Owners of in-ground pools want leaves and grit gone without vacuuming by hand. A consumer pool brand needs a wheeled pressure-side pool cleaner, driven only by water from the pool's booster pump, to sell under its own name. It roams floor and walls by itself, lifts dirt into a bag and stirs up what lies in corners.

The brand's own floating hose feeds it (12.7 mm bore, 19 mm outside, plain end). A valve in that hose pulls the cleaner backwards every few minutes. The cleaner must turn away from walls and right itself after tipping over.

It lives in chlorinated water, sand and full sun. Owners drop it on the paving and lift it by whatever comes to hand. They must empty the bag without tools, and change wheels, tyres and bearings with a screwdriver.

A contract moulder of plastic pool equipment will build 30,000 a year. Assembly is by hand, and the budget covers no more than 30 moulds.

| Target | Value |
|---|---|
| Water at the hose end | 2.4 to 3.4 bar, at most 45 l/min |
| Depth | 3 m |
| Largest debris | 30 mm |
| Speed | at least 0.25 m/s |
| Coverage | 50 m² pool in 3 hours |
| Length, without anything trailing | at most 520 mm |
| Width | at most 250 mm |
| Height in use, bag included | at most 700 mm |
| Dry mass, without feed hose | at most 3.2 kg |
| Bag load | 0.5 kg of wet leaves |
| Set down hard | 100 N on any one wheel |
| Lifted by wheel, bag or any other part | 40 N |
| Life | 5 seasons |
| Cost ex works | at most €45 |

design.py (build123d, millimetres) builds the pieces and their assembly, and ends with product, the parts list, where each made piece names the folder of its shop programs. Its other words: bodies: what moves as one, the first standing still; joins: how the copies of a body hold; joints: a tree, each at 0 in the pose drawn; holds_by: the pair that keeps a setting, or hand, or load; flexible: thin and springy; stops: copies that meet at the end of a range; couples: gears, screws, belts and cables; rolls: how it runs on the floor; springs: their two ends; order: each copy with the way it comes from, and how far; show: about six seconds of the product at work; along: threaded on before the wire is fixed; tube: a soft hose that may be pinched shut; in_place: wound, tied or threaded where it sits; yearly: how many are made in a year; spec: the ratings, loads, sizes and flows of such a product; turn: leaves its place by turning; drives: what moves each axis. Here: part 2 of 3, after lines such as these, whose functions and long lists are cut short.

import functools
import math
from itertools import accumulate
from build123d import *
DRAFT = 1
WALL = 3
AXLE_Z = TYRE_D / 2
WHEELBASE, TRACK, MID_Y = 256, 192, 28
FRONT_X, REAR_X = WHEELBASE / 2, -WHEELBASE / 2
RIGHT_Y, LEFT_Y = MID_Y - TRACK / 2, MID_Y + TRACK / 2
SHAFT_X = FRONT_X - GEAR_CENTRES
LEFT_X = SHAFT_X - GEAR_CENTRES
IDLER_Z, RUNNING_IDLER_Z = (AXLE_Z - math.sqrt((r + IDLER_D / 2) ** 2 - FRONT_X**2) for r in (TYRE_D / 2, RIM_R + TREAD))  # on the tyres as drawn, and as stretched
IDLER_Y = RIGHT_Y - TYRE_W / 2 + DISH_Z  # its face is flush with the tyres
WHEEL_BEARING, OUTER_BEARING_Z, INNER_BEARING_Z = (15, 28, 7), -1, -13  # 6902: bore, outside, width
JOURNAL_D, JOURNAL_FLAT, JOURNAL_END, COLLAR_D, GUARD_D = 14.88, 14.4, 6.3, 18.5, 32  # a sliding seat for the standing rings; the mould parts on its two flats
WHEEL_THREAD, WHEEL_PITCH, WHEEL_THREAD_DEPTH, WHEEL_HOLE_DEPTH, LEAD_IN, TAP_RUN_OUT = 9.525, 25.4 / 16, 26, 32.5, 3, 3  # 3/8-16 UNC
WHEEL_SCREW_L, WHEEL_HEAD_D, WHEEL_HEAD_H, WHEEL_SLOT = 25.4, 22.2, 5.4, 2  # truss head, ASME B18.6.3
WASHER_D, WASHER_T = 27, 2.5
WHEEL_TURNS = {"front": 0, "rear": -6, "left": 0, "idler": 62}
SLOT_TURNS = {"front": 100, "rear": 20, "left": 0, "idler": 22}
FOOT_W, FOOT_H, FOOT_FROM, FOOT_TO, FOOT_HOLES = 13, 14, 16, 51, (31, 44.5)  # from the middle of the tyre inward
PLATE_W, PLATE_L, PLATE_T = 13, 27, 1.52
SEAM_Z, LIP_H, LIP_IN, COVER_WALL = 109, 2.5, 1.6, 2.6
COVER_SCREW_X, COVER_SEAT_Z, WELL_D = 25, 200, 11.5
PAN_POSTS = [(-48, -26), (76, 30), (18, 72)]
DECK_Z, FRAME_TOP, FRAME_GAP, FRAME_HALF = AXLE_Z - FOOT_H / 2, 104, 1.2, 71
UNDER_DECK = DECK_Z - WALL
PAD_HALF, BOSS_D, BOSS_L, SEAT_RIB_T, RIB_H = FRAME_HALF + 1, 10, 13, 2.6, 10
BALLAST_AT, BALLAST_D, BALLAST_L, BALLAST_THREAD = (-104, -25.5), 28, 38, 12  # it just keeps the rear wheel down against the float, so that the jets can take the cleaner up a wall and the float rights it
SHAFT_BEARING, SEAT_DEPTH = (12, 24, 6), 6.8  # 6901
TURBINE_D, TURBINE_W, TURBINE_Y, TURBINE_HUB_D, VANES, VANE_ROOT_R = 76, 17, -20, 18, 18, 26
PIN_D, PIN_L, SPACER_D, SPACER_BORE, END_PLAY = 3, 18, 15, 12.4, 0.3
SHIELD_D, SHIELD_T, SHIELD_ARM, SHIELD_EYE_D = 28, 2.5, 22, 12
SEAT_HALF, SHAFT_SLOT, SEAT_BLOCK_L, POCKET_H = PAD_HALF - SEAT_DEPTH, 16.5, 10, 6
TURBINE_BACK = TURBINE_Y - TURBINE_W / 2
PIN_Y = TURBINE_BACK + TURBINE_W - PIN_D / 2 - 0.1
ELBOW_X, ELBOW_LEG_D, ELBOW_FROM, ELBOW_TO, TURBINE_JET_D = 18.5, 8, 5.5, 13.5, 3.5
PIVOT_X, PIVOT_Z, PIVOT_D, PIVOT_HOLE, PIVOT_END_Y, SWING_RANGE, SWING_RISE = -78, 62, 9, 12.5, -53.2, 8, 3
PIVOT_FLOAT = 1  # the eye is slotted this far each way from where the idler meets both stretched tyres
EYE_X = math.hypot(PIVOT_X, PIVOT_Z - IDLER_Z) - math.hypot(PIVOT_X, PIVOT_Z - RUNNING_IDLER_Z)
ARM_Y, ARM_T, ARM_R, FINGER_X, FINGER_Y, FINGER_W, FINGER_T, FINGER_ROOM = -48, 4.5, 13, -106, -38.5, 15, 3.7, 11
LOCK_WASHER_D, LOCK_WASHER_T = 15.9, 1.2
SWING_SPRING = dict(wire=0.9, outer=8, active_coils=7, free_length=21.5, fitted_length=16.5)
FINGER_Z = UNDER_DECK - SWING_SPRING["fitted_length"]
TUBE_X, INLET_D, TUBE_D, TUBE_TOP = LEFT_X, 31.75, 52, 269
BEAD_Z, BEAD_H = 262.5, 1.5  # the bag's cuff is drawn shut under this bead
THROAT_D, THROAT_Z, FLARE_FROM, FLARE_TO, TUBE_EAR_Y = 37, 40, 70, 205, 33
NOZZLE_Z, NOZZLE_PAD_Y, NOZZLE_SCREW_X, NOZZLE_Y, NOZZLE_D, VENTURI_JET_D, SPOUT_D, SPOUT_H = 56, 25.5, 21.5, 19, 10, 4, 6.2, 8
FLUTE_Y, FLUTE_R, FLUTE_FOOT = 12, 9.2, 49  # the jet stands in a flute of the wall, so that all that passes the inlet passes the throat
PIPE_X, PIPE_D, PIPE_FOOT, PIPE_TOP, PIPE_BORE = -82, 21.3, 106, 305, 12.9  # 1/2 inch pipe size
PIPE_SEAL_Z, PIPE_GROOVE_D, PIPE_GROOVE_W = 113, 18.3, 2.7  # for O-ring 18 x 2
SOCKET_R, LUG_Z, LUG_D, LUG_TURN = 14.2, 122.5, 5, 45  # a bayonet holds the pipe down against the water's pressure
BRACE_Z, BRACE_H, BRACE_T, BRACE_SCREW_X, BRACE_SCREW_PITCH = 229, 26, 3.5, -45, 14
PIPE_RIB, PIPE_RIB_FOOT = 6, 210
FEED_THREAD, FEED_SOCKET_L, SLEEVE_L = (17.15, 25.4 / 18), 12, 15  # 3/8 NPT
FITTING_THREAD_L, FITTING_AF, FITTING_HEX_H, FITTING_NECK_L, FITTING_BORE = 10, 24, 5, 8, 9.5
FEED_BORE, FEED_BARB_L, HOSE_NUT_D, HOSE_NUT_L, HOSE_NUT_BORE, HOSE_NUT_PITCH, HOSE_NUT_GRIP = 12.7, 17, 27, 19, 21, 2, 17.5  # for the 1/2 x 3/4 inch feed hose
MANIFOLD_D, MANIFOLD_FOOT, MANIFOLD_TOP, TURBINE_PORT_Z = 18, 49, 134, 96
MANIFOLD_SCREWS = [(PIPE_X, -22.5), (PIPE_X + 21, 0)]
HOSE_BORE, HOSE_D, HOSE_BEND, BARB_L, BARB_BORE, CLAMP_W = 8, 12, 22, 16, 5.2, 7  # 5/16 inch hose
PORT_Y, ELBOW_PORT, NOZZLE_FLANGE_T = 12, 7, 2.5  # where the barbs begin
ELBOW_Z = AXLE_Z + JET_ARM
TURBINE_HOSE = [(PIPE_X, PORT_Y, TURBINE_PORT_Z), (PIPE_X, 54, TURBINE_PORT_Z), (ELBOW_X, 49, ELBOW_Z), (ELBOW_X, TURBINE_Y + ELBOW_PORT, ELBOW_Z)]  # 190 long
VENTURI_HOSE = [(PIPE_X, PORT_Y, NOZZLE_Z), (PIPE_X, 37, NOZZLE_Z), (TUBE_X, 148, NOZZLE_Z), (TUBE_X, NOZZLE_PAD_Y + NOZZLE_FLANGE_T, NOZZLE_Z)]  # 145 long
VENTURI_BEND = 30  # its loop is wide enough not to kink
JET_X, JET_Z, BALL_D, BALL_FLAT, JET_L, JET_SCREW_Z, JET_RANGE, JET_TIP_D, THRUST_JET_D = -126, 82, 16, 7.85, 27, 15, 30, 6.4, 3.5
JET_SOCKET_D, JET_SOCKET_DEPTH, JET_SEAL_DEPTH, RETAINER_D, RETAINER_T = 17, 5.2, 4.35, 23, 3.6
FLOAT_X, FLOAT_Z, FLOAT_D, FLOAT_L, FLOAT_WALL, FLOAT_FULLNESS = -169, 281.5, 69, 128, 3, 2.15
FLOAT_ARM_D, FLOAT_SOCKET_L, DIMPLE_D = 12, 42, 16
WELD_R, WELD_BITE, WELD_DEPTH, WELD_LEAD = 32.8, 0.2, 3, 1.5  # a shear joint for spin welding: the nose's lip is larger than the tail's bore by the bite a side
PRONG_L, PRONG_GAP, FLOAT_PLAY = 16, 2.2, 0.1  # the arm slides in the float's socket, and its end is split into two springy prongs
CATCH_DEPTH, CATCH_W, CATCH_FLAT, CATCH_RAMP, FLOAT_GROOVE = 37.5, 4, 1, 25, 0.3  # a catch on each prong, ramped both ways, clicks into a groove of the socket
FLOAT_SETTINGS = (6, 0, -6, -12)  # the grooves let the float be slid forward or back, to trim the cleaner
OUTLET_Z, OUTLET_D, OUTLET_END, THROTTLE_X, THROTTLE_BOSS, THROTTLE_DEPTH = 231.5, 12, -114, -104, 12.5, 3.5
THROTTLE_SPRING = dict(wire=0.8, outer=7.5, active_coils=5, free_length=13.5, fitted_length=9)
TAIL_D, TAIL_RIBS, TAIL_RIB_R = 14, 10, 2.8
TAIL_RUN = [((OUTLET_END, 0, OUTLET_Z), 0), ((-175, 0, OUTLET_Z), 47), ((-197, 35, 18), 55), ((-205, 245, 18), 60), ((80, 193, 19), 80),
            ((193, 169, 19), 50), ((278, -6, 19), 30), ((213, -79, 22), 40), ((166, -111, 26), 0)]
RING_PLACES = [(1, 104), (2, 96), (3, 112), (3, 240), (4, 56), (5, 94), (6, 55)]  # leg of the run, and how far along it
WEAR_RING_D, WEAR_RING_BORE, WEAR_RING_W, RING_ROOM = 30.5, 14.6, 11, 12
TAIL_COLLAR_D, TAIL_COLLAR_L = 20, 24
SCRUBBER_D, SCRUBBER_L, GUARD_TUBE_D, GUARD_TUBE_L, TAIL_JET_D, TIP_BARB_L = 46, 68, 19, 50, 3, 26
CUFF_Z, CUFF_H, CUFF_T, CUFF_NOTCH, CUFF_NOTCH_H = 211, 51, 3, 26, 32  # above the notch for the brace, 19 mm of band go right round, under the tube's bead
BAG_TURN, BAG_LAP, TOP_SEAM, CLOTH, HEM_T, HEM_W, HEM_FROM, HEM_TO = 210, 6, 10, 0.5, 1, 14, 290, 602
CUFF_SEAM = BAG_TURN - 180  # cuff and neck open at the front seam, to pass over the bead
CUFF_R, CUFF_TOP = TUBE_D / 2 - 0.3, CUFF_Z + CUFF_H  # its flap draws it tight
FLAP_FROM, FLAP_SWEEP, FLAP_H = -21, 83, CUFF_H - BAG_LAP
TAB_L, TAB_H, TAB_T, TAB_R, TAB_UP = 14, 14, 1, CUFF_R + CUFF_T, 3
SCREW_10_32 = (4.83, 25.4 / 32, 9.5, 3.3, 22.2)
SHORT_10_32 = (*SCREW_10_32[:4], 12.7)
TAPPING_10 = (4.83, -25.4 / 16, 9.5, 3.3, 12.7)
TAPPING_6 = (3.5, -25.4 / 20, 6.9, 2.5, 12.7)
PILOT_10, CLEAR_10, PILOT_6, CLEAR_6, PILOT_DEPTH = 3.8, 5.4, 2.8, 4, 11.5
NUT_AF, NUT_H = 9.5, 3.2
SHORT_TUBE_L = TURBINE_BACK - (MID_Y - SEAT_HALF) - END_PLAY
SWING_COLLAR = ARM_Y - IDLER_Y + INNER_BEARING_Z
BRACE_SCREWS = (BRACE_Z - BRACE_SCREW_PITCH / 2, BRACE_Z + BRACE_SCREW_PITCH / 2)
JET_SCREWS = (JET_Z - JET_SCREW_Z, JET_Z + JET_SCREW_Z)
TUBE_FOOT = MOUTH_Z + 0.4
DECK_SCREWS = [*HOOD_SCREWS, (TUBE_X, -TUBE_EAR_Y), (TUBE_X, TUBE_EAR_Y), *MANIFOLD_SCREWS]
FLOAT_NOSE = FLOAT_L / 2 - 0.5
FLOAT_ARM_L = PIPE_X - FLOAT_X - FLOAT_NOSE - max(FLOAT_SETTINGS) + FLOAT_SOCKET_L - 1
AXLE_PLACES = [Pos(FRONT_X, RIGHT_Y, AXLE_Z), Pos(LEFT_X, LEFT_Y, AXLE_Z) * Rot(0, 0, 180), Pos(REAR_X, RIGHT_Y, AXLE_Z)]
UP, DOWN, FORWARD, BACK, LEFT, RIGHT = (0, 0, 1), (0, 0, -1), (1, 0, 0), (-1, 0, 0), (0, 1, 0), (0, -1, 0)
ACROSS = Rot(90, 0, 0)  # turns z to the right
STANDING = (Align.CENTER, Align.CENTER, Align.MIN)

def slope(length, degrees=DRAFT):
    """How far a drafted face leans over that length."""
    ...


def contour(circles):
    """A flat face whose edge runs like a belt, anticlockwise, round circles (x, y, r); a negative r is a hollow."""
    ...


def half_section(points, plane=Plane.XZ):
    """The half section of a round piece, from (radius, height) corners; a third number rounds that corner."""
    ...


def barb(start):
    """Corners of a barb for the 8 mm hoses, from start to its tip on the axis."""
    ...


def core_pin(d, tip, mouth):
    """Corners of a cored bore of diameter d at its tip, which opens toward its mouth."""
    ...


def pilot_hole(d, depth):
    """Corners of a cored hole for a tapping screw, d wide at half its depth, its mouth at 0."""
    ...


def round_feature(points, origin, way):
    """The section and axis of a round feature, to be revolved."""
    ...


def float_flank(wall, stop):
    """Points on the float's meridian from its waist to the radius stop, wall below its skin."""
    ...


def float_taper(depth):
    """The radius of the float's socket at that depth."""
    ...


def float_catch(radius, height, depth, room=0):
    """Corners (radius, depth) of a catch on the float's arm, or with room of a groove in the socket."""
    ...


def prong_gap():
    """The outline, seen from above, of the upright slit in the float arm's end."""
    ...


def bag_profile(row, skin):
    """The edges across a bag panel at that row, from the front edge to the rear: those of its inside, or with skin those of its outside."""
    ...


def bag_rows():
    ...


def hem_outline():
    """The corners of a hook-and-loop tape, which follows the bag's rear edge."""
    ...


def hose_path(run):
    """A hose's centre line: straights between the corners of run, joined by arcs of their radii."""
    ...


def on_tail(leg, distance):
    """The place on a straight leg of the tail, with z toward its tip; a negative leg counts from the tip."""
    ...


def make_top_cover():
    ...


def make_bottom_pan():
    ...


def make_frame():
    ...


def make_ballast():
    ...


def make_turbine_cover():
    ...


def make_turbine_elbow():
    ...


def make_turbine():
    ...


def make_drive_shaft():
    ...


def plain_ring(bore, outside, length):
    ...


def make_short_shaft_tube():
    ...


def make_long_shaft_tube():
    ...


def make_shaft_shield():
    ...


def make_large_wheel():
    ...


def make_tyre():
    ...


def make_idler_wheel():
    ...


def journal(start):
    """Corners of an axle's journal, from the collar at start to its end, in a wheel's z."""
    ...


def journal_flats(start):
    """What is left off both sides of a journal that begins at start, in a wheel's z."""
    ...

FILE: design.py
def screw_hole(end, tapped):
    """Corners of the hole for a wheel screw in a journal that ends at end; before tapping it is a cored hole."""
    core, floor, bottom = (WHEEL_THREAD - WHEEL_PITCH) / 2, end - WHEEL_THREAD_DEPTH, end - WHEEL_HOLE_DEPTH
    mouth = [(WHEEL_THREAD / 2 + 0.2, end - LEAD_IN), (WHEEL_THREAD / 2 + 0.3, end), (0, end)]
    cored = core_pin(2 * core - 0.7, bottom, end - LEAD_IN)
    if not tapped:
        return [*cored[:3], *mouth]
    return [*cored[:2], (core - 0.3, floor - TAP_RUN_OUT - 0.2), (core, floor - TAP_RUN_OUT), (core, floor), (WHEEL_THREAD / 2, floor), (WHEEL_THREAD / 2, end - LEAD_IN), *mouth]


def wheel_axle(guard, tapped):
    """An axle along y, its foot inward of the middle of the tyre."""
    back = -FOOT_FROM - 1
    flange = [(0, back), (GUARD_D / 2, back + 0.4), (GUARD_D / 2, INNER_BEARING_Z - 1.5), (COLLAR_D / 2, INNER_BEARING_Z - 1.2)] if guard else [(0, back), (COLLAR_D / 2, back + 0.3)]
    with BuildPart() as axle:
        revolve(*round_feature(flange + journal(INNER_BEARING_Z), (0, 0, 0), RIGHT))
        add([ACROSS * flat for flat in journal_flats(INNER_BEARING_Z)], mode=Mode.SUBTRACT)
        with BuildSketch():
            with Locations((0, (FOOT_FROM + FOOT_TO) / 2)):
                Rectangle(FOOT_W, FOOT_TO - FOOT_FROM)
        extrude(amount=FOOT_H / 2, both=True, taper=DRAFT)
        for way in (1, -1):  # pockets keep its walls even; the lower one takes the frame's pin
            with BuildSketch(Plane.XY.offset(way * FOOT_H / 2)):
                with Locations((0, sum(FOOT_HOLES) / 2)):
                    RectangleRounded(FOOT_W - 2 * WALL, FOOT_HOLES[1] - FOOT_HOLES[0] - CLEAR_10 - 4, 1)
            extrude(amount=-way * (FOOT_H - WALL) / 2, taper=DRAFT, mode=Mode.SUBTRACT)
        with Locations(*[(0, y) for y in FOOT_HOLES]):
            Cylinder(CLEAR_10 / 2, FOOT_H, mode=Mode.SUBTRACT)
        revolve(*round_feature(screw_hole(JOURNAL_END, tapped), (0, 0, 0), RIGHT), mode=Mode.SUBTRACT)
    return axle.part


def make_guarded_axle(tapped=True):
    return wheel_axle(True, tapped)


def make_rear_axle(tapped=True):
    return wheel_axle(False, tapped)


def make_axle_plate():
    with BuildPart() as plate:
        with BuildSketch():
            RectangleRounded(PLATE_W, PLATE_L, 2)
            with GridLocations(0, FOOT_HOLES[1] - FOOT_HOLES[0], 1, 2):
                Circle(CLEAR_10 / 2, mode=Mode.SUBTRACT)
        extrude(amount=PLATE_T)
    return plate.part


def make_swing_axle(tapped=True):
    """A lever about its pivot, z outward: the idler's journal at one end, a finger under the spring at the other."""
    idler, finger, seat = (-PIVOT_X, IDLER_Z - PIVOT_Z), FINGER_X - PIVOT_X, FINGER_Z - PIVOT_Z
    hub, face = MID_Y - PAD_HALF - 0.2 - ARM_Y, ARM_Y - PIVOT_END_Y - 0.2
    with BuildPart() as swing:
        with BuildSketch():
            add(contour([(0, 0, ARM_R - 1), (*idler, ARM_R)]))
            add(contour([(finger, 0.5, 8.5), (0, 0, ARM_R - 2)]))
        extrude(amount=ARM_T, taper=2)
        revolve(*round_feature([(0, ARM_T - 1), (COLLAR_D / 2 + 0.2, ARM_T - 1), *journal(SWING_COLLAR)], (*idler, 0), UP))
        add([Pos(idler) * flat for flat in journal_flats(SWING_COLLAR)], mode=Mode.SUBTRACT)
        revolve(*round_feature(core_pin(COLLAR_D - 6.4, SWING_COLLAR - 3.3, 0), (*idler, 0), UP), mode=Mode.SUBTRACT)
        revolve(*round_feature(screw_hole(SWING_COLLAR - INNER_BEARING_Z + JOURNAL_END, tapped), (*idler, 0), UP), mode=Mode.SUBTRACT)
        for end in (-hub, face):  # the eye is slotted, so that the idler settles on both tyres
            with BuildSketch():
                with Locations((EYE_X, 0)):
                    SlotCenterToCenter(2 * PIVOT_FLOAT, PIVOT_D + 6)
            extrude(amount=end, taper=2)
        with BuildSketch(Plane.XY.offset(-hub)):
            with Locations((EYE_X, 0)):
                SlotCenterToCenter(2 * PIVOT_FLOAT, PIVOT_D + 0.4)
        extrude(amount=hub + face, taper=0.6, mode=Mode.SUBTRACT)
        with BuildSketch():  # the finger is a trough that cradles the spring
            with Locations((finger, seat - FINGER_T)):
                Rectangle(FINGER_W, FINGER_T + 2, align=(Align.CENTER, Align.MIN))
            with Locations((finger, seat + 0.1)):
                Rectangle(FINGER_ROOM, 3, align=(Align.CENTER, Align.MIN), mode=Mode.SUBTRACT)
        extrude(amount=ARM_Y - FINGER_Y - 5, taper=0.5)
    return swing.part


def make_wheel_washer():
    with BuildPart() as washer:  # its land bears on the axle's end and the bearing's inner ring
        bore = WHEEL_THREAD / 2 + 0.25
        revolve(half_section([(bore, 0), (COLLAR_D / 2, 0), (COLLAR_D / 2, 0.5), (WASHER_D / 2, 0.5), (WASHER_D / 2, WASHER_T, 1), (bore, WASHER_T)]), Axis.Z)
    return washer.part


# Water path. Tube, pipe and manifold are built about their own upright axes, with z from the floor.


def venturi_bore():
    """Inlet, throat and diffuser of the vacuum tube."""
    inlet, top = INLET_D / 2, TUBE_D / 2 - WALL
    return [(inlet + 0.2, TUBE_FOOT), (inlet, THROAT_Z), (inlet + 0.35, FLARE_FROM), (top, FLARE_TO), (top + 0.5, TUBE_TOP)]


def venturi_flute(wall):
    """Section and axis of the flute in the tube's left wall, from under the jet to where the diffuser takes it up; with a wall, its outside."""
    r = FLUTE_R + wall
    return round_feature([(0, FLUTE_FOOT - 5 - wall), (r - 7, FLUTE_FOOT - 5 - wall), (r, FLUTE_FOOT - 0.6 * wall), (r + slope(FLARE_TO - FLUTE_FOOT, 0.6), FLARE_TO), (0, FLARE_TO)],
                         (0, FLUTE_Y, 0), UP)


def make_vacuum_tube():
    throat, top, foot = THROAT_D / 2, TUBE_D / 2, TUBE_FOOT
    lug, seat, screw = COVER_SCREW_X - TUBE_X, COVER_SEAT_Z - COVER_WALL, BRACE_SCREW_X - TUBE_X
    with BuildPart() as tube:
        revolve(half_section([(0, foot), (throat - 0.6, foot), (throat, foot + 0.6), (throat, FLARE_FROM), (top, FLARE_TO), (top, BEAD_Z), (top + BEAD_H, BEAD_Z + 0.1),
                              (top + BEAD_H, BEAD_Z + 1.6), (top - 0.6, TUBE_TOP), (0, TUBE_TOP)]), Axis.Z)
        revolve(*venturi_flute(WALL - 0.4))
        with BuildSketch(Plane.XY.offset(DECK_Z)):  # ears on the frame
            SlotCenterToCenter(2 * TUBE_EAR_Y, 12, rotation=90)
        extrude(amount=WALL)
        with Locations((lug, 0, seat - BOSS_L)):  # lug for the cover's screw
            Cylinder(BOSS_D / 2, BOSS_L, align=STANDING)
        with BuildSketch(Plane.XZ):
            Polygon((throat, seat - 2 * BOSS_L - 8), (lug - 2.5, seat - BOSS_L), (lug - 2.5, seat - 1), (throat, seat - 1), align=None)
        extrude(amount=WALL / 2, both=True)
        with BuildSketch(Plane.XZ):  # lug for the brace
            with Locations((screw + 4, BRACE_Z)):
                RectangleRounded(18, BRACE_H - 2, 3)
        extrude(amount=-WALL)
        with BuildSketch(Plane.XZ):
            with Locations(*[(screw, z) for z in BRACE_SCREWS]):
                Circle(4)
        extrude(amount=-10, taper=DRAFT)
        with BuildSketch(Plane.XZ):  # pad and bosses for the nozzle
            with Locations((0, NOZZLE_Z + 2.5)):
                SlotOverall(22, 17, rotation=90)
            with Locations((0, NOZZLE_Z)):
                Rectangle(2 * NOZZLE_SCREW_X, WALL)
                with GridLocations(2 * NOZZLE_SCREW_X, 0, 2, 1):
                    Circle(4)
        extrude(amount=-NOZZLE_PAD_Y, taper=DRAFT)
        revolve(half_section([(0, foot), *venturi_bore(), (0, TUBE_TOP)]), Axis.Z, mode=Mode.SUBTRACT)
        revolve(*venturi_flute(0), mode=Mode.SUBTRACT)
        with BuildSketch(Plane.XZ.offset(-NOZZLE_PAD_Y)):
            with Locations((0, NOZZLE_Z + 2.5)):
                SlotOverall(16, NOZZLE_D + 0.8, rotation=90)
        extrude(amount=10, taper=DRAFT, mode=Mode.SUBTRACT)
        for way in (1, -1):
            revolve(*round_feature(pilot_hole(PILOT_6, NOZZLE_PAD_Y - WALL), (way * NOZZLE_SCREW_X, NOZZLE_PAD_Y, NOZZLE_Z), RIGHT), mode=Mode.SUBTRACT)
        for z in BRACE_SCREWS:
            revolve(*round_feature(pilot_hole(PILOT_6, 10), (screw, 10, z), RIGHT), mode=Mode.SUBTRACT)
        with Locations((0, TUBE_EAR_Y, DECK_Z), (0, -TUBE_EAR_Y, DECK_Z)):
            Cylinder(CLEAR_10 / 2, WALL, align=STANDING, mode=Mode.SUBTRACT)
        revolve(*round_feature(pilot_hole(PILOT_10, PILOT_DEPTH), (lug, 0, seat), DOWN), mode=Mode.SUBTRACT)
    return tube.part


def make_venturi_nozzle():
    r, port, spout = NOZZLE_D / 2, NOZZLE_PAD_Y + NOZZLE_FLANGE_T, SPOUT_D / 2
    with BuildPart() as nozzle:
        revolve(*round_feature([(0, NOZZLE_Y - spout - 0.05), (r, NOZZLE_Y - spout + 0.05, 1.5), (r, port), *barb(port)], (0, 0, 0), LEFT))
        with BuildPart():  # flange, drafted from the parting
            extrude(Plane.XZ.offset(-port) * contour([(-NOZZLE_SCREW_X, 0, 4.5), (0, -1, 7), (NOZZLE_SCREW_X, 0, 4.5), (0, 5.5, 8)]), NOZZLE_FLANGE_T)
            with BuildSketch():
                with Locations((0, port - NOZZLE_FLANGE_T / 2)):
                    Rectangle(3 * NOZZLE_SCREW_X, NOZZLE_FLANGE_T)
            extrude(amount=15, both=True, taper=0.6, mode=Mode.INTERSECT)
        with Locations((0, NOZZLE_Y, 0)):
            Cone(spout - 0.02, spout - 0.1, SPOUT_H, align=STANDING)
            Cone(VENTURI_JET_D / 2 - 0.04, VENTURI_JET_D / 2 + 0.04, SPOUT_H, align=STANDING, mode=Mode.SUBTRACT)
        revolve(*round_feature(core_pin(BARB_BORE - 0.4, NOZZLE_Y - 2.05, port + BARB_L), (0, 0, 0), LEFT), mode=Mode.SUBTRACT)
        with BuildSketch(Plane.XZ.offset(-port)):
            with GridLocations(2 * NOZZLE_SCREW_X, 0, 2, 1):
                Circle(CLEAR_6 / 2)
        extrude(amount=NOZZLE_FLANGE_T, mode=Mode.SUBTRACT)
    return nozzle.part


def manifold_bore():
    """The gallery, with the feed pipe's socket on top."""
    bore, socket, floor, shoulder = MANIFOLD_D / 2 - WALL, PIPE_D / 2 + 0.1, MANIFOLD_FOOT + WALL, PIPE_FOOT - 0.3
    return [(0, floor), (bore, floor), (bore + 0.6, shoulder), (socket - 0.05, shoulder), (socket + 0.07, PIPE_SEAL_Z + 3.5), (socket + 0.5, PIPE_SEAL_Z + 5.5),
            (socket + 0.7, MANIFOLD_TOP - 1), (socket + 1.3, MANIFOLD_TOP), (0, MANIFOLD_TOP)]


def bayonet_entry():
    """The two slots down which the feed pipe's lugs go in."""
    with BuildPart() as entry:
        with BuildSketch(Plane.XY.offset(MANIFOLD_TOP)):
            Rectangle(2 * SOCKET_R + 4, LUG_D + 1.2, rotation=90 - LUG_TURN)
        extrude(amount=LUG_Z - LUG_D / 2 - 0.6 - MANIFOLD_TOP, taper=DRAFT)
    return entry.part


def thrust_bore():
    """The rear outlet, with the socket for the thrust jet's ball and O-ring."""
    face, cup = PIPE_X - JET_X, JET_SOCKET_D / 2
    return [(0, 0), (4, 0), (4.4, face - 10), (cup - 2.2, face - JET_SOCKET_DEPTH), (cup, face - JET_SOCKET_DEPTH), (cup + 0.1, face), (0, face)]


def make_manifold():
    r, face = MANIFOLD_D / 2, PIPE_X - JET_X
    jet = (0, 0, JET_Z)
    ears = [(x - PIPE_X, y) for x, y in MANIFOLD_SCREWS]
    with BuildPart() as manifold:
        revolve(half_section([(0, MANIFOLD_FOOT), (r, MANIFOLD_FOOT + 0.3, 2), (r, PIPE_FOOT - 4), (SOCKET_R, PIPE_FOOT - 2), (SOCKET_R, MANIFOLD_TOP), (0, MANIFOLD_TOP)]), Axis.Z)
        for z in (NOZZLE_Z, TURBINE_PORT_Z):
            revolve(*round_feature([(0, 0), (5.5, 0), (5.3, PORT_Y), *barb(PORT_Y)], (0, 0, z), LEFT))
        revolve(*round_feature([(0, 0), (6.8, 0), (6.8, face - 13), (RETAINER_D / 2, face - 7), (RETAINER_D / 2, face), (0, face)], jet, BACK))  # outlet with the thrust jet's socket
        for z in JET_SCREWS:
            revolve(*round_feature([(0, 0), (3.8, 0), (3.8, 11.5), (0, 12.5)], (-face, 0, z), FORWARD))
        with BuildSketch(Plane.XZ):
            with Locations((5.6 - face, JET_Z)):
                Rectangle(11.2, 2 * JET_SCREW_Z)
        extrude(amount=WALL / 2, both=True)
        with BuildPart():  # ears on the frame, thicker at their roots
            for x, y in ears:
                extrude(Pos(0, 0, DECK_Z) * contour([(0, 0, 6.5), (x, y, 6)]), 2 * WALL, UP)
            revolve(half_section([(0, DECK_Z), (30, DECK_Z), (30, DECK_Z + WALL), (SOCKET_R + 0.2, DECK_Z + WALL), (0, DECK_Z + 1.8 * WALL)]), Axis.Z, mode=Mode.INTERSECT)
        revolve(half_section(manifold_bore()), Axis.Z, mode=Mode.SUBTRACT)
        add(bayonet_entry(), mode=Mode.SUBTRACT)
        for way in (1, -1):  # the slots that the lugs turn into
            with BuildSketch(Plane((0, way * (SOCKET_R + 1), LUG_Z), (way, 0, 0), (0, -way, 0))):
                with Locations((3, 0)):
                    Rectangle(12, LUG_D + 0.7)
            extrude(amount=10, taper=DRAFT, mode=Mode.SUBTRACT)
        for z in (NOZZLE_Z, TURBINE_PORT_Z):
            revolve(*round_feature(core_pin(BARB_BORE - 0.3, 0, PORT_Y + BARB_L), (0, 0, z), LEFT), mode=Mode.SUBTRACT)
        revolve(*round_feature(thrust_bore(), jet, BACK), mode=Mode.SUBTRACT)
        with Locations(*[Pos(-face, 0, z) * Rot(0, 90, 0) for z in JET_SCREWS]):
            Cylinder(PILOT_6 / 2, 10, align=STANDING, mode=Mode.SUBTRACT)
        with Locations(*[(x, y, DECK_Z) for x, y in ears]):
            Cylinder(CLEAR_10 / 2, WALL, align=STANDING, mode=Mode.SUBTRACT)
    return manifold.part


def make_thrust_jet():
    """A ball with a nozzle along z."""
    with BuildPart() as jet:
        Sphere(BALL_D / 2)
        split(bisect_by=Plane.YZ.offset(BALL_FLAT), keep=Keep.BOTTOM)  # the gate's scar lies on this flat, below the ball's face
        Cone(JET_TIP_D / 2 + 0.5, JET_TIP_D / 2, JET_L, align=STANDING)
        revolve(half_section([(0, -BALL_D), (3.5, -BALL_D), (3.3, 2), (2.1, 6.5), (THRUST_JET_D / 2, JET_L), (0, JET_L)]), Axis.Z, mode=Mode.SUBTRACT)
    return jet.part


def make_jet_retainer():
    with BuildPart() as retainer:
        extrude(contour([(0, -JET_SCREW_Z, 4.5), (0, 0, RETAINER_D / 2), (0, JET_SCREW_Z, 4.5), (0, 0, RETAINER_D / 2)]), RETAINER_T, taper=DRAFT)
        Sphere(BALL_D / 2 + 0.03, mode=Mode.SUBTRACT)
        with GridLocations(0, 2 * JET_SCREW_Z, 1, 2):
            Cylinder(CLEAR_6 / 2, RETAINER_T, align=STANDING, mode=Mode.SUBTRACT)
    return retainer.part


def make_feed_pipe(tapped=True):
    r, middle = PIPE_D / 2, (PIPE_FOOT + PIPE_TOP) / 2
    groove, port, throttle = PIPE_SEAL_Z - PIPE_GROOVE_W / 2, PIPE_X - OUTLET_END, (THROTTLE_X - PIPE_X, 0, OUTLET_Z)
    root = PIPE_X - FLOAT_X - FLOAT_NOSE - max(FLOAT_SETTINGS)
    tip, arm, end = FLOAT_ARM_L, FLOAT_ARM_D / 2, float_taper(FLOAT_ARM_L - root) - FLOAT_PLAY
    catch = float_catch(end, arm - end, root + CATCH_DEPTH)
    with BuildPart() as pipe:
        revolve(half_section([(0, PIPE_FOOT), (r - 0.6, PIPE_FOOT), (r, PIPE_FOOT + 1.2), (r, groove), (PIPE_GROOVE_D / 2, groove), (PIPE_GROOVE_D / 2, groove + PIPE_GROOVE_W),
                              (r, groove + PIPE_GROOVE_W), (r, PIPE_TOP - 0.6), (r - 0.6, PIPE_TOP), (0, PIPE_TOP)]), Axis.Z)
        revolve(*round_feature([(0, 0), (arm + 0.6, 0), (arm + 0.6, root), (arm - FLOAT_PLAY, root), (end, tip - 1.5), (end - 0.7, tip), (0, tip)], (0, 0, FLOAT_Z), BACK))
        with BuildPart():  # the catches that hold the float
            revolve(*round_feature([(0, catch[0][1]), *catch, (0, catch[-1][1])], (0, 0, FLOAT_Z), BACK))
            with Locations((0, 0, FLOAT_Z)):
                Box(2 * tip, 2 * FLOAT_ARM_D, CATCH_W, mode=Mode.INTERSECT)
        extrude(prong_gap(), FLOAT_ARM_D, both=True, mode=Mode.SUBTRACT)
        for way in (LEFT, RIGHT):  # bayonet lugs
            revolve(*round_feature([(0, 0), (LUG_D / 2 + 0.2, 0), (LUG_D / 2, SOCKET_R - 0.2, 0.6), (0, SOCKET_R - 0.2)], (0, 0, LUG_Z), way))
        revolve(*round_feature([(0, 0), (OUTLET_D / 2 + 0.5, 0), (OUTLET_D / 2, port), *barb(port)], (0, 0, OUTLET_Z), BACK))  # tail outlet
        revolve(*round_feature([(0, -8), (4.6, -8), (5, 0), (4.6, THROTTLE_BOSS), (0, THROTTLE_BOSS)], throttle, RIGHT))
        with BuildSketch(Plane.XZ):  # brace to the vacuum tube
            with Locations((0, BRACE_Z)):
                Rectangle(TUBE_X - PIPE_X - TUBE_D / 2 - 1.5, BRACE_H, align=(Align.MIN, Align.CENTER))
            Polygon((0, BRACE_Z), (0, PIPE_RIB_FOOT), (r + PIPE_RIB, PIPE_RIB_FOOT), (r + PIPE_RIB, BRACE_Z), align=None)  # a rib runs down from it
            with Locations(*[(BRACE_SCREW_X - PIPE_X, z) for z in BRACE_SCREWS]):
                Circle(CLEAR_6 / 2, mode=Mode.SUBTRACT)
        extrude(amount=BRACE_T)
        for end in (PIPE_FOOT, PIPE_TOP):
            revolve(half_section(core_pin(PIPE_BORE, middle, end)), Axis.Z, mode=Mode.SUBTRACT)
        revolve(*round_feature(core_pin(BARB_BORE - 0.7, 0, port + BARB_L), (0, 0, OUTLET_Z), BACK), mode=Mode.SUBTRACT)
        revolve(*round_feature(core_pin(FLOAT_ARM_D / 2, r, tip), (0, 0, FLOAT_Z), BACK), mode=Mode.SUBTRACT)
        core, thread = (SCREW_10_32[0] - SCREW_10_32[1]) / 2, SCREW_10_32[0] / 2  # 10-32 thread of the adjusting screw, across the outlet
        drilled = -THROTTLE_DEPTH - 1.5
        hole = [(0, drilled - 0.6 * core), (core, drilled), (core, -THROTTLE_DEPTH), (thread, -THROTTLE_DEPTH), (thread, THROTTLE_BOSS), (0, THROTTLE_BOSS)]
        revolve(*round_feature(hole if tapped else core_pin(2 * core - 0.6, 0, THROTTLE_BOSS), throttle, RIGHT), mode=Mode.SUBTRACT)
    return pipe.part


def make_feed_connector(tapped=True):
    """A sleeve on the feed pipe's top, tapped 3/8 NPT for the feed hose's fitting."""
    socket, top = PIPE_D / 2 + 0.05, FEED_SOCKET_L
    outer, bore = socket + 2.6, FEED_THREAD[0] / 2 if tapped else (FEED_THREAD[0] - FEED_THREAD[1]) / 2 - 0.4
    with BuildPart() as connector:
        revolve(half_section([(socket + 0.7, -SLEEVE_L), (outer + 0.3, -SLEEVE_L), (outer, 1), (outer - 1.3, 4), (outer - 1.45, top), (bore + 0.12 * (not tapped), top), (bore, 0), (socket, 0),
                              (socket + 0.15, 0.7 - SLEEVE_L)]), Axis.Z)
    return connector.part


# Float. Each half's z runs from the waist to its end.


def make_float_nose():
    arm, r, lip, end = FLOAT_ARM_D / 2, FLOAT_D / 2, WELD_R + WELD_BITE, -WELD_DEPTH - WELD_LEAD
    outer, inner = float_flank(0, arm + 1.5), float_flank(FLOAT_WALL, arm + 2)
    floor, small = FLOAT_NOSE - FLOAT_SOCKET_L, float_taper(FLOAT_SOCKET_L)
    depths = sorted(CATCH_DEPTH + setting - max(FLOAT_SETTINGS) for setting in FLOAT_SETTINGS)
    grooves = [corner for depth in depths for corner in float_catch(float_taper(depth), FLOAT_GROOVE, depth, 0.1)]
    socket = [(arm + 0.4, 0), (arm, 0.5), *grooves, (small, FLOAT_SOCKET_L), (0, FLOAT_SOCKET_L)]
    with BuildPart() as nose:
        with BuildSketch(Plane.XZ):
            with BuildLine():
                Spline(*outer)
                Polyline(outer[-1], (arm + 1.4, FLOAT_NOSE), *[(radius, FLOAT_NOSE - depth) for radius, depth in socket], (0, floor - 2), (small + 2, floor - 2), inner[-1])
                Spline(*inner)
                Polyline(inner[0], (r - FLOAT_WALL + 0.05, end), (WELD_R - 0.2, end), (WELD_R - 0.05, -WELD_DEPTH), (lip - 0.04, 0.4 - WELD_DEPTH), (lip, 0), outer[0])
            make_face()
        revolve(axis=Axis.Z)
    return nose.part


def make_float_tail():
    r, dimple, bore = FLOAT_D / 2, DIMPLE_D / 2, WELD_DEPTH + WELD_LEAD + 0.5
    outer, inner = float_flank(0, dimple), float_flank(FLOAT_WALL, dimple + 1)
    floor = outer[-1][1] - 4
    with BuildPart() as tail:
        with BuildSketch(Plane.XZ):
            with BuildLine():
                Spline(*outer)
                Polyline(outer[-1], (dimple - 2, floor), (0, floor), (0, floor - FLOAT_WALL), (dimple - 0.8, floor - FLOAT_WALL), inner[-1])
                Spline(*inner)
                Line(inner[0], outer[0])
            make_face()
        revolve(axis=Axis.Z)
        revolve(half_section([(r - 1, 0), (r + 0.4, 0), (r + 0.3, 2), (r - 1, bore + 1)]), Axis.Z)  # the seam's bead backs the weld
        revolve(half_section([(0, 0), (WELD_R + WELD_BITE + 0.2, 0), (WELD_R, 0.6), (WELD_R - 0.05, bore), (0, bore)]), Axis.Z, mode=Mode.SUBTRACT)
    return tail.part


# Sweep tail


def make_sweep_hose():
    path = hose_path(TAIL_RUN)
    with BuildPart() as hose:
        with BuildSketch(Plane(path @ 0, z_dir=path % 0)):
            with PolarLocations(TAIL_D / 2 - TAIL_RIB_R, TAIL_RIBS):  # ribs along its length
                Circle(TAIL_RIB_R)
            Circle(TAIL_D / 2 - 1)
            Circle(HOSE_BORE / 2, mode=Mode.SUBTRACT)
        sweep(path=path)
    return hose.part


def make_wear_ring():
    bore, outer, half = WEAR_RING_BORE / 2, WEAR_RING_D / 2, WEAR_RING_W / 2
    with BuildPart() as ring:
        revolve(half_section([(bore + 0.6, -half, 1.5), (outer - 0.8, -half, 4.8), (outer, 0), (outer - 0.8, half, 4.8), (bore + 0.6, half, 1.5), (bore, 0)]), Axis.Z)
    return ring.part


def make_tail_collar():
    """It grips the hose's ribs, with its wide end at a wear ring."""
    bore, outer = TAIL_D / 2 - 0.3, TAIL_COLLAR_D / 2
    with BuildPart() as collar:
        revolve(half_section([(bore + 0.8, 0), (outer + 0.3, 0), (outer - 0.3, TAIL_COLLAR_L, 2), (bore, TAIL_COLLAR_L), (bore + 0.25, 0.6)]), Axis.Z)
    return collar.part


def make_orifice_tip():
    """Two barbs in the hose's end, under the last collar; the orifice; and the guard, whose barb holds the scrubber."""
    r, guard, jet, end = HOSE_BORE / 2 + 0.2, GUARD_TUBE_D / 2, TAIL_JET_D / 2, GUARD_TUBE_L
    barbs = [corner for z in (6 - TIP_BARB_L, 12 - TIP_BARB_L) for corner in ((r + 0.5, z), (r, z))]
    with BuildPart() as tip:
        revolve(half_section([(r - 1.5, -TIP_BARB_L), (r - 0.5, -TIP_BARB_L), *barbs, (r, 0), (guard, 0.2), (guard, end - 8), (guard + 1, end - 7.8), (guard - 0.7, end), (guard - 2.2, end),
                              (guard - 2.7, 2.5), (jet, 2.5), (jet, 0), (r - 1.8, -2)]), Axis.Z)
    return tip.part


def make_scrubber():
    return plain_ring(GUARD_TUBE_D - 2, SCRUBBER_D, SCRUBBER_L)


# Bag. A panel's x runs back from the vacuum tube, its y up from the floor.


@functools.cache
def make_left_bag_panel():
    section = lambda inner, outer: Face(Wire([*inner, Edge.make_line(inner[-1] @ 1, outer[-1] @ 1), *outer, Edge.make_line(outer[0] @ 0, inner[0] @ 0)]))
    with BuildPart() as panel:
        loft([section(bag_profile(row, 0), bag_profile(row, CLOTH)) for row in bag_rows()])
        extrude(panel.faces().sort_by(Axis.Y)[-1], TOP_SEAM)
    return panel.part


def make_right_bag_panel():
    with BuildPart() as panel:
        add(mirror(make_left_bag_panel(), Plane.XY, mode=Mode.PRIVATE))
    return panel.part

def make_hem_tape():
    """Hooks on one panel's hem, loops on the other's."""
    corners = hem_outline()
    inside, outside = corners[:len(corners) // 2], corners[len(corners) // 2:]
    with BuildPart() as tape:
        with BuildSketch():
            with BuildLine():
                Spline(*inside)
                Line(inside[-1], outside[0])
                Spline(*outside)
                Line(outside[-1], inside[0])
            make_face()
        extrude(amount=HEM_T, dir=UP)
    return tape.part


def make_bag_cuff():
    """A band of loop-faced webbing, closed on the x axis, and notched for the brace."""
    r = CUFF_R
    band = lambda low, high: half_section([(r, low), (r + CUFF_T, low), (r + CUFF_T, high), (r, high)])
    gap = math.degrees(CUFF_NOTCH / r)
    with BuildPart() as cuff:
        revolve(Rot(0, 0, 0.5) * band(0, CUFF_H), Axis.Z, 359)
        revolve(Rot(0, 0, 180 - CUFF_SEAM - gap / 2) * band(0, CUFF_NOTCH_H), Axis.Z, gap, mode=Mode.SUBTRACT)
    return cuff.part


def make_cuff_tab():
    """The flap of hook tape across the cuff's ends, with a pull turned up at its free end."""
    r, t, flat = TAB_R, TAB_T, 1.5 * TAB_T
    with BuildPart() as tab:
        revolve(half_section([(r, 0), (r + t, 0), (r + t, FLAP_H), (r, FLAP_H)]), -Axis.Z, FLAP_SWEEP)
        extrude(half_section([(r, 0), (r + t, 0), (r + t, flat + t, t), (r + TAB_L, flat + t), (r + TAB_L, flat + 2 * t), (r, flat + 2 * t, 2 * t)], Plane.XY.offset(TAB_UP)), TAB_H, UP)
    return tab.part


# Bought parts


def pan_screw(d, pitch, head, height, length):
    point = d / 4 if pitch < 0 else pitch / 2
    with BuildPart() as screw:
        revolve(half_section([(0, -length), (d / 2 - point, -length), (d / 2, point - length), (d / 2, 0), (head / 2, 0), (head / 2, height, 0.6 * height), (0, height)]), Axis.Z)
        with BuildSketch(Plane.XY.offset(height)):
            Rectangle(head / 2, head / 9)
            Rectangle(head / 9, head / 2)
        extrude(amount=-0.6 * height, mode=Mode.SUBTRACT)
    return screw.part


def make_wheel_screw():
    r, head = WHEEL_THREAD / 2, WHEEL_HEAD_D / 2
    with BuildPart() as screw:
        with BuildSketch(Plane.XZ):
            with BuildLine():
                ThreePointArc((0, WHEEL_HEAD_H), (head / 2, WHEEL_HEAD_H - 0.9), (head, 1.5))
                Polyline((head, 1.5), (head, 0), (r, 0), (r, 1 - WHEEL_SCREW_L), (r - 1, -WHEEL_SCREW_L), (0, -WHEEL_SCREW_L), (0, WHEEL_HEAD_H))
            make_face()
        revolve(axis=Axis.Z)
        with Locations((0, 0, WHEEL_HEAD_H - 2.8)):
            Box(WHEEL_HEAD_D, WHEEL_SLOT, WALL, align=STANDING, mode=Mode.SUBTRACT)
    return screw.part


def make_hose_fitting():
    """Its taper thread points down; above the hexagon are the nut's thread and the barb."""
    r, barb_r, neck = FEED_THREAD[0] / 2, FEED_BORE / 2, FITTING_HEX_H + FITTING_NECK_L
    top = neck + FEED_BARB_L
    with BuildPart() as fitting:
        revolve(half_section([(0, -FITTING_THREAD_L), (r - 0.8, -FITTING_THREAD_L), (r, 0.8 - FITTING_THREAD_L), (r, 0), (HOSE_NUT_BORE / 2, 0), (HOSE_NUT_BORE / 2, neck), (barb_r, neck),
                              (barb_r, top - 7), (barb_r + 0.8, top - 7), (barb_r - 0.3, top), (0, top)]), Axis.Z)
        with BuildSketch():
            RegularPolygon(FITTING_AF / 2, 6, major_radius=False)
        extrude(amount=FITTING_HEX_H)
        Cylinder(FITTING_BORE / 2, 2 * top, mode=Mode.SUBTRACT)
    return fitting.part


def make_hose_nut():
    """Its cone squeezes the feed hose behind the barb."""
    bore, outer = HOSE_NUT_BORE / 2, HOSE_NUT_D / 2
    with BuildPart() as nut:
        revolve(half_section([(bore, 0), (outer, 0), (outer, FITTING_NECK_L + 2), (outer - 2, HOSE_NUT_L, 1), (HOSE_NUT_GRIP / 2, HOSE_NUT_L), (bore, FITTING_NECK_L + 2)]), Axis.Z)
        with PolarLocations(outer + 0.6, 10):  # flutes for the fingers
            Cylinder(1.6, HOSE_NUT_L, align=STANDING, mode=Mode.SUBTRACT)
    return nut.part


def make_nut():
    with BuildPart() as nut:
        with BuildSketch():
            RegularPolygon(NUT_AF / 2, 6, major_radius=False)
            Circle(SCREW_10_32[0] / 2, mode=Mode.SUBTRACT)
        extrude(amount=NUT_H)
    return nut.part


def make_cross_pin():
    with BuildPart() as pin:
        Cylinder(PIN_D / 2, PIN_L, align=STANDING)
        chamfer(pin.edges().filter_by(GeomType.CIRCLE), 0.3)
    return pin.part


def bearing_rings(bore, outside, width):
    """Inner and outer ring of a ball bearing."""
    parting = bore + 0.33 * (outside - bore)
    return plain_ring(bore, parting, width), plain_ring(parting + 0.2, outside, width)


def o_ring(bore, cord):
    with BuildPart() as ring:
        Torus((bore + cord) / 2, cord / 2)
    return ring.part


def coil_spring(wire, outer, fitted_length, **_):
    return plain_ring(outer - 2 * wire, outer, fitted_length)


def make_swing_spring():
    return coil_spring(**SWING_SPRING)


def make_adjusting_spring():
    return coil_spring(**THROTTLE_SPRING)


def inner_hose(run, bend=HOSE_BEND):
    path = hose_path([(p, bend) for p in run])
    with BuildPart() as hose:
        with BuildSketch(Plane(path @ 0, z_dir=path % 0)):
            Circle(HOSE_D / 2)
            Circle(HOSE_BORE / 2, mode=Mode.SUBTRACT)
        sweep(path=path)
    return hose.part


def hose_clamp(d, jaw, band=1.3):
    """A nylon ratchet clamp, shut on a hose of diameter d, its jaws toward y."""
    with BuildPart() as clamp:
        with BuildSketch():
            with Locations((0, (d / 2 + jaw) / 2)):
                RectangleRounded(0.8 * d, d / 2 + jaw, 1.5)
                RectangleRounded(0.8 * d - 2 * band, d / 2 + jaw - 2 * band, 0.5, mode=Mode.SUBTRACT)
            with Locations((-band, d / 2 + (jaw + band) / 2)):  # the toothed tongue between the jaws
                Rectangle(0.8 * d - 2 * band, band)
            Circle(d / 2 + band - 0.2)
            Circle(d / 2 - 0.2, mode=Mode.SUBTRACT)
        extrude(amount=CLAMP_W / 2, both=True)
    return clamp.part


# Where the pieces stand

WHEEL_CENTRES = {"front": (FRONT_X, RIGHT_Y, AXLE_Z), "left": (LEFT_X, LEFT_Y, AXLE_Z), "rear": (REAR_X, RIGHT_Y, AXLE_Z), "idler": (0, IDLER_Y, IDLER_Z)}
HUBS = {name: Pos(centre) * Rot(0, 0, 180 * (name == "left")) * ACROSS for name, centre in WHEEL_CENTRES.items()}
SHAFT = Pos(SHAFT_X, 0, AXLE_Z) * Rot(-90, 0, 0)  # z runs to the left
SHAFT_ENDS = [Pos(SHAFT_X, MID_Y, AXLE_Z) * Rot(0, 0, turn) * ACROSS for turn in (0, 180)]
SWING = Pos(PIVOT_X, ARM_Y, PIVOT_Z) * ACROSS
PIVOT_END = Pos(PIVOT_X, PIVOT_END_Y, PIVOT_Z) * ACROSS
JET = Pos(JET_X, 0, JET_Z) * Rot(0, 0, -90) * ACROSS  # z runs to the rear, y up
BAG = Pos(TUBE_X, 0, 0) * Rot(0, 0, BAG_TURN) * ACROSS
THROTTLE = Pos(THROTTLE_X, -THROTTLE_BOSS, OUTLET_Z) * ACROSS
WHEEL_BEARINGS = [hub * Pos(0, 0, z) for hub in HUBS.values() for z in (OUTER_BEARING_Z, INNER_BEARING_Z)]
SHAFT_BEARINGS = [end * Pos(0, 0, SEAT_HALF) for end in SHAFT_ENDS]
RINGS = [on_tail(*place) for place in RING_PLACES] + [on_tail(-2, -RING_ROOM / 2)]
COLLARS = [ring * Rot(turn, 0, 0) * Pos(0, 0, RING_ROOM / 2) for ring in RINGS for turn in (180, 0)][:-1]
CLAMPS = [Pos(end) * Rot(0, turn, 0) * Pos(0, CLAMP_W / 2 + 1, 0) * ACROSS for end, turn in ((TURBINE_HOSE[0], 90), (TURBINE_HOSE[-1], 0), (VENTURI_HOSE[0], 180), (VENTURI_HOSE[-1], 180))]

if __name__ == "__main__":
    wheel, tyre, guarded, plate, washer, wheel_screw = make_large_wheel(), make_tyre(), make_guarded_axle(), make_axle_plate(), make_wheel_washer(), make_wheel_screw()
    shield, wear_ring, collar, nut, clamp = make_shaft_shield(), make_wear_ring(), make_tail_collar(), make_nut(), hose_clamp(HOSE_D, 4.5)
    long_screw, large_screw, small_screw = pan_screw(*SCREW_10_32), pan_screw(*TAPPING_10), pan_screw(*TAPPING_6)
    wheel_inner, wheel_outer = bearing_rings(*WHEEL_BEARING)
    shaft_inner, shaft_outer = bearing_rings(*SHAFT_BEARING)
    large = ("front", "left", "rear")
    assembly = Compound(children=[
        Pos(0, 0, 0) * make_frame(),  # Frame-1
        Pos(0, 0, 0) * make_bottom_pan(),  # Bottom pan-1
        Pos(0, 0, 0) * make_top_cover(),  # Top cover-1
        SHAFT * Pos(0, 0, MID_Y) * make_drive_shaft(),  # Drive shaft-1
        SHAFT * Pos(0, 0, TURBINE_BACK) * make_turbine(),  # Turbine-1
        Pos(SHAFT_X, PIN_Y, AXLE_Z - PIN_L / 2) * make_cross_pin(),  # Cross pin-1
        SHAFT * Pos(0, 0, TURBINE_BACK - SHORT_TUBE_L) * make_short_shaft_tube(),  # Short shaft tube-1
        SHAFT * Pos(0, 0, TURBINE_BACK + TURBINE_W) * make_long_shaft_tube(),  # Long shaft tube-1
        *[place * shaft_inner for place in SHAFT_BEARINGS],  # Turbine bearing inner ring
        *[place * shaft_outer for place in SHAFT_BEARINGS],  # Turbine bearing outer ring
        *[end * Pos(0, 0, PAD_HALF) * shield for end in SHAFT_ENDS],  # Shaft shield
        Pos(SHAFT_X, TURBINE_Y, AXLE_Z) * make_turbine_cover(),  # Turbine cover-1
        Pos(ELBOW_X, TURBINE_Y, ELBOW_Z) * make_turbine_elbow(),  # Turbine elbow-1
        Pos(*BALLAST_AT, DECK_Z) * make_ballast(),  # Ballast-1
        Pos(*BALLAST_AT, UNDER_DECK) * Rot(180, 0, 0) * pan_screw(*SHORT_10_32),  # Ballast screw-1
        *[place * guarded for place in AXLE_PLACES[:2]],  # Guarded axle
        AXLE_PLACES[2] * make_rear_axle(),  # Rear axle-1
        *[place * Pos(0, sum(FOOT_HOLES) / 2, FOOT_H / 2) * plate for place in AXLE_PLACES],  # Axle plate
        *[place * Pos(0, y, FOOT_H / 2 + PLATE_T) * long_screw for place in AXLE_PLACES for y in FOOT_HOLES],  # Axle screw
        *[place * Pos(0, y, -FOOT_H / 2 - WALL - NUT_H) * nut for place in AXLE_PLACES for y in FOOT_HOLES],  # Axle nut
        SWING * make_swing_axle(),  # Swing axle-1
        Pos(FINGER_X, FINGER_Y, FINGER_Z) * make_swing_spring(),  # Swing spring-1
        PIVOT_END * plain_ring(CLEAR_6, LOCK_WASHER_D, LOCK_WASHER_T),  # Lock washer-1
        *[HUBS[name] * Rot(0, 0, WHEEL_TURNS[name]) * wheel for name in large],  # Large wheel
        *[HUBS[name] * tyre for name in large],  # Tyre
        HUBS["idler"] * Rot(0, 0, WHEEL_TURNS["idler"]) * make_idler_wheel(),  # Idler wheel-1
        *[place * wheel_inner for place in WHEEL_BEARINGS],  # Wheel bearing inner ring
        *[place * wheel_outer for place in WHEEL_BEARINGS],  # Wheel bearing outer ring
        *[hub * Pos(0, 0, JOURNAL_END) * washer for hub in HUBS.values()],  # Wheel washer
        *[hub * Pos(0, 0, JOURNAL_END + WASHER_T) * Rot(0, 0, SLOT_TURNS[name]) * wheel_screw for name, hub in HUBS.items()],  # Wheel screw
        Pos(TUBE_X, 0, 0) * make_vacuum_tube(),  # Vacuum tube-1
        Pos(TUBE_X, 0, NOZZLE_Z) * make_venturi_nozzle(),  # Venturi nozzle-1
        Pos(PIPE_X, 0, 0) * make_manifold(),  # Manifold-1
        Pos(0, 0, 0) * inner_hose(TURBINE_HOSE),  # Turbine hose-1
        Pos(0, 0, 0) * inner_hose(VENTURI_HOSE, VENTURI_BEND),  # Venturi hose-1
        *[place * clamp for place in CLAMPS],  # Hose clamp
        JET * Pos(0, 0, -JET_SEAL_DEPTH) * o_ring(13, 2),  # Jet O-ring-1
        JET * make_thrust_jet(),  # Thrust jet-1
        JET * make_jet_retainer(),  # Jet retainer-1
        Pos(PIPE_X, 0, 0) * make_feed_pipe(),  # Feed pipe-1
        Pos(PIPE_X, 0, PIPE_SEAL_Z) * o_ring(18, 2),  # Feed pipe O-ring-1
        Pos(PIPE_X, 0, PIPE_TOP) * make_feed_connector(),  # Feed connector-1
        Pos(PIPE_X, 0, PIPE_TOP + FEED_SOCKET_L) * make_hose_fitting(),  # Hose fitting-1
        Pos(PIPE_X, 0, PIPE_TOP + FEED_SOCKET_L + FITTING_HEX_H) * make_hose_nut(),  # Hose nut-1
        Pos(FLOAT_X, 0, FLOAT_Z) * Rot(0, 90, 0) * make_float_nose(),  # Float nose-1
        Pos(FLOAT_X, 0, FLOAT_Z) * Rot(0, -90, 0) * make_float_tail(),  # Float tail-1
        THROTTLE * make_adjusting_spring(),  # Adjusting spring-1
        THROTTLE * Pos(0, 0, THROTTLE_SPRING["fitted_length"]) * long_screw,  # Tail adjusting screw-1
        Pos(0, 0, 0) * make_sweep_hose(),  # Sweep hose-1
        Pos(OUTLET_END - CLAMP_W / 2 - 2.5, 0, OUTLET_Z) * Rot(0, 0, 90) * ACROSS * hose_clamp(TAIL_D, 9),  # Tail clamp-1
        *[place * wear_ring for place in RINGS],  # Wear ring
        *[place * collar for place in COLLARS],  # Tail collar
        on_tail(-2, 0) * make_orifice_tip(),  # Orifice tip-1
        on_tail(-2, 0) * make_scrubber(),  # Scrubber-1
        Pos(TUBE_X, 0, CUFF_Z) * Rot(0, 0, CUFF_SEAM) * make_bag_cuff(),  # Bag cuff-1
        Pos(TUBE_X, 0, CUFF_Z) * Rot(0, 0, FLAP_FROM + FLAP_SWEEP) * make_cuff_tab(),  # Cuff tab-1
        BAG * make_left_bag_panel(),  # Left bag panel-1
        BAG * make_right_bag_panel(),  # Right bag panel-1
        BAG * make_hem_tape(),  # Hem hook tape-1
        BAG * Pos(0, 0, -HEM_T) * make_hem_tape(),  # Hem loop tape-1
        *[end * Pos(SHIELD_ARM, 0, PAD_HALF + SHIELD_T) * large_screw for end in SHAFT_ENDS],  # Shield screw
        *[Pos(x, y, DECK_Z + WALL) * large_screw for x, y in DECK_SCREWS],  # Frame screw
        *[Pos(x, y, UNDER_DECK - WALL) * Rot(180, 0, 0) * large_screw for x, y in PAN_POSTS],  # Pan screw
        Pos(COVER_SCREW_X, 0, COVER_SEAT_Z) * large_screw,  # Cover screw-1
        PIVOT_END * Pos(0, 0, LOCK_WASHER_T) * small_screw,  # Pivot screw-1
        *[Pos(TUBE_X + x, NOZZLE_PAD_Y + NOZZLE_FLANGE_T, NOZZLE_Z) * Rot(-90, 0, 0) * small_screw for x in (-NOZZLE_SCREW_X, NOZZLE_SCREW_X)],  # Nozzle screw
        *[JET * Pos(0, y, RETAINER_T) * small_screw for y in (-JET_SCREW_Z, JET_SCREW_Z)],  # Retainer screw
        *[Pos(BRACE_SCREW_X, -BRACE_T, z) * ACROSS * small_screw for z in BRACE_SCREWS],  # Brace screw
    ])


def copies(name, *numbers):
    return [f"{name}-{n}" for n in numbers]


def made(folder, material, finish="white plastic", **more):
    return {"folder": folder, "material": material, "finish": finish, **more}


def thread(male, d, pitch, start, end):
    return [{"male": male, "d": d, "pitch": pitch, "from": start, "to": end}]


def stainless_screw(name, size, grams):
    return {"bought": name, "material": "stainless steel 316", "finish": "stainless steel", "grams": grams, "threads": thread(True, *size[:2], [0, 0, 0], [0, 0, -size[4]])}


def put(what, way, travel):
    return {"put": [what] if isinstance(what, str) else what, "from": way, "travel": travel}


def wheel_steps(n, disc, out):
    """Wheel n is built aside with its bearings, slid on its axle, and held by washer and screw."""
    rings = lambda k: [f"Wheel bearing inner ring-{k}", f"Wheel bearing outer ring-{k}"]
    steps = [{"put": [disc]}, put(rings(2 * n - 1), out, 12), put(rings(2 * n), [-v for v in out], 12)] + [put(f"Tyre-{n}", out, 30)] * disc.startswith("Large")
    return [{"group": f"wheel {n}", "steps": steps}, put(f"@wheel {n}", out, 45), put(f"Wheel washer-{n}", out, 15), put(f"Wheel screw-{n}", out, 32)]


HOSE_GRADE = "TPE"
ACETAL, BLUE = "acetal (POM)", "#0a3fd0 plastic"
SPRING_GRADE = "stainless steel 304"
LARGE_SCREW = stainless_screw("pan head tapping screw No. 10 x 1/2, stainless 316", TAPPING_10, 2.7)
SMALL_SCREW = stainless_screw("pan head tapping screw No. 6 x 1/2, stainless 316", TAPPING_6, 1.3)
WHEEL_RING = {"bought": "ball bearing 6902 15 x 28 x 7, acetal races, stainless balls", "material": ACETAL, "finish": "white plastic", "grams": 3}
SHAFT_RING = {"bought": "ball bearing 6901 12 x 24 x 6, acetal races, stainless balls", "material": ACETAL, "finish": "white plastic", "grams": 2}
FEED_FITTING = {"bought": "compression hose fitting 3/8 NPT for 1/2 x 3/4 inch hose, with its hose nut, acetal", "material": ACETAL, "finish": "white plastic"}
AXLE_THREAD = thread(False, WHEEL_THREAD, WHEEL_PITCH, [0, LEAD_IN - JOURNAL_END, 0], [0, WHEEL_THREAD_DEPTH - JOURNAL_END, 0])
SWING_END = SWING_COLLAR - INNER_BEARING_Z + JOURNAL_END
WHEEL_RPM, WATER_BAR = 30, 3.4
INLET = [PIPE_X, 0, PIPE_TOP + FEED_SOCKET_L + FITTING_HEX_H + FITTING_NECK_L + FEED_BARB_L - 3]

product = {
    "name": "Pressure-side pool cleaner",
    "yearly": 30000,
    "pieces": {
        "Frame": made("frame", "ABS"),
        "Bottom pan": made("bottom_pan", "ASA"),
        "Top cover": made("top_cover", "ASA", BLUE),
        "Drive shaft": made("drive_shaft", "stainless steel 316", "stainless steel"),
        "Turbine": made("turbine", ACETAL, "black plastic"),
        "Short shaft tube": made("short_shaft_tube", "PVC"),
        "Long shaft tube": made("long_shaft_tube", "PVC"),
        "Shaft shield": made("shaft_shield", ACETAL, "#7fa3cf plastic"),
        "Turbine cover": made("turbine_cover", "ABS"),
        "Turbine elbow": made("turbine_elbow", "ABS"),
        "Guarded axle": made("guarded_axle", ACETAL, "dark grey plastic", threads=AXLE_THREAD),
        "Rear axle": made("rear_axle", ACETAL, "dark grey plastic", threads=AXLE_THREAD),
        "Ballast": made("ballast", "stainless steel 316", "stainless steel", threads=thread(False, *SHORT_10_32[:2], [0, 0, 0], [0, 0, BALLAST_THREAD])),
        "Axle plate": made("axle_plate", "stainless steel 316", "stainless steel"),
        "Swing axle": made("swing_axle", ACETAL, threads=thread(False, WHEEL_THREAD, WHEEL_PITCH, [-PIVOT_X, IDLER_Z - PIVOT_Z, SWING_END - LEAD_IN], [-PIVOT_X, IDLER_Z - PIVOT_Z, SWING_COLLAR - 3.3])),
        "Swing spring": made("swing_spring", SPRING_GRADE, "stainless steel"),
        "Large wheel": made("large_wheel", ACETAL, "#e4e2e2 plastic"),
        "Tyre": made("tyre", "TPU"),
        "Idler wheel": made("idler_wheel", ACETAL, "#e4e2e2 plastic"),
        "Wheel washer": made("wheel_washer", ACETAL),
        "Vacuum tube": made("vacuum_tube", "ASA"),
        "Venturi nozzle": made("venturi_nozzle", ACETAL),
        "Manifold": made("manifold", "ABS"),
        "Thrust jet": made("thrust_jet", ACETAL),
        "Jet retainer": made("jet_retainer", ACETAL),
        "Feed pipe": made("feed_pipe", "ASA", threads=thread(False, *SCREW_10_32[:2], [THROTTLE_X - PIPE_X, -THROTTLE_BOSS, OUTLET_Z], [THROTTLE_X - PIPE_X, THROTTLE_DEPTH, OUTLET_Z])),
        "Feed connector": made("feed_connector", "ASA", threads=thread(False, *FEED_THREAD, [0, 0, FEED_SOCKET_L], [0, 0, 0])),
        "Float nose": made("float_nose", "HDPE"),
        "Float tail": made("float_tail", "HDPE"),
        "Adjusting spring": made("adjusting_spring", SPRING_GRADE, "stainless steel"),
        "Wear ring": made("wear_ring", "TPU", "#0c2c6e plastic"),
        "Tail collar": made("tail_collar", "ASA"),
        "Orifice tip": made("orifice_tip", ACETAL),
        "Scrubber": made("scrubber", "foam", "black foam"),
        "Bag cuff": made("bag_cuff", "fabric", "white fabric"),
        "Cuff tab": made("cuff_tab", "fabric", "white fabric"),
        "Left bag panel": made("left_bag_panel", "fabric", "white fabric"),
        "Right bag panel": made("right_bag_panel", "fabric", "white fabric"),
        "Hem hook tape": made("hem_tape", "fabric", "white fabric"),
        "Hem loop tape": made("hem_tape", "fabric", "white fabric"),
        "Cross pin": {"bought": "ISO2338 3x18", "material": "stainless steel 316", "finish": "stainless steel"},
        "Turbine bearing inner ring": SHAFT_RING,
        "Turbine bearing outer ring": SHAFT_RING,
        "Wheel bearing inner ring": WHEEL_RING,
        "Wheel bearing outer ring": WHEEL_RING,
        "Axle screw": stainless_screw("pan head screw 10-32 x 7/8, stainless 316, with a nylon locking patch", SCREW_10_32, 4),
        "Tail adjusting screw": stainless_screw("pan head screw 10-32 x 7/8, stainless 316", SCREW_10_32, 4),
        "Ballast screw": stainless_screw("pan head screw 10-32 x 1/2, stainless 316, with a nylon locking patch", SHORT_10_32, 2.8),
        "Wheel screw": {"bought": "slotted truss head screw 3/8-16 x 1, acetal", "material": ACETAL, "finish": "white plastic", "grams": 4.3,
                        "threads": thread(True, WHEEL_THREAD, WHEEL_PITCH, [0, 0, 0], [0, 0, -WHEEL_SCREW_L])},
        "Hose fitting": {**FEED_FITTING, "grams": 9, "threads": thread(True, *FEED_THREAD, [0, 0, 0], [0, 0, -FITTING_THREAD_L])
                         + thread(True, HOSE_NUT_BORE, HOSE_NUT_PITCH, [0, 0, FITTING_HEX_H], [0, 0, FITTING_HEX_H + FITTING_NECK_L])},
        "Hose nut": {**FEED_FITTING, "grams": 5, "threads": thread(False, HOSE_NUT_BORE, HOSE_NUT_PITCH, [0, 0, 0], [0, 0, FITTING_NECK_L + 2])},
        "Axle nut": {"bought": "hexagon nut 10-32, stainless 316", "material": "stainless steel 316", "finish": "stainless steel", "grams": 1.5, "threads": thread(False, *SCREW_10_32[:2], [0, 0, 0], [0, 0, NUT_H])},
        "Lock washer": {"bought": "fender washer No. 6 x 5/8, stainless 316", "material": "stainless steel 316", "finish": "stainless steel", "grams": 1.8},  # a plain washer, which keeps the swing axle on its pivot
        **{name: LARGE_SCREW for name in ("Shield screw", "Frame screw", "Pan screw", "Cover screw")},
        **{name: SMALL_SCREW for name in ("Pivot screw", "Nozzle screw", "Retainer screw", "Brace screw")},
        "Turbine hose": {"bought": "soft PVC hose 8 x 12, 190 long", "material": HOSE_GRADE, "finish": "#dfe6e8 plastic", "tube": HOSE_D, "grams": 15},
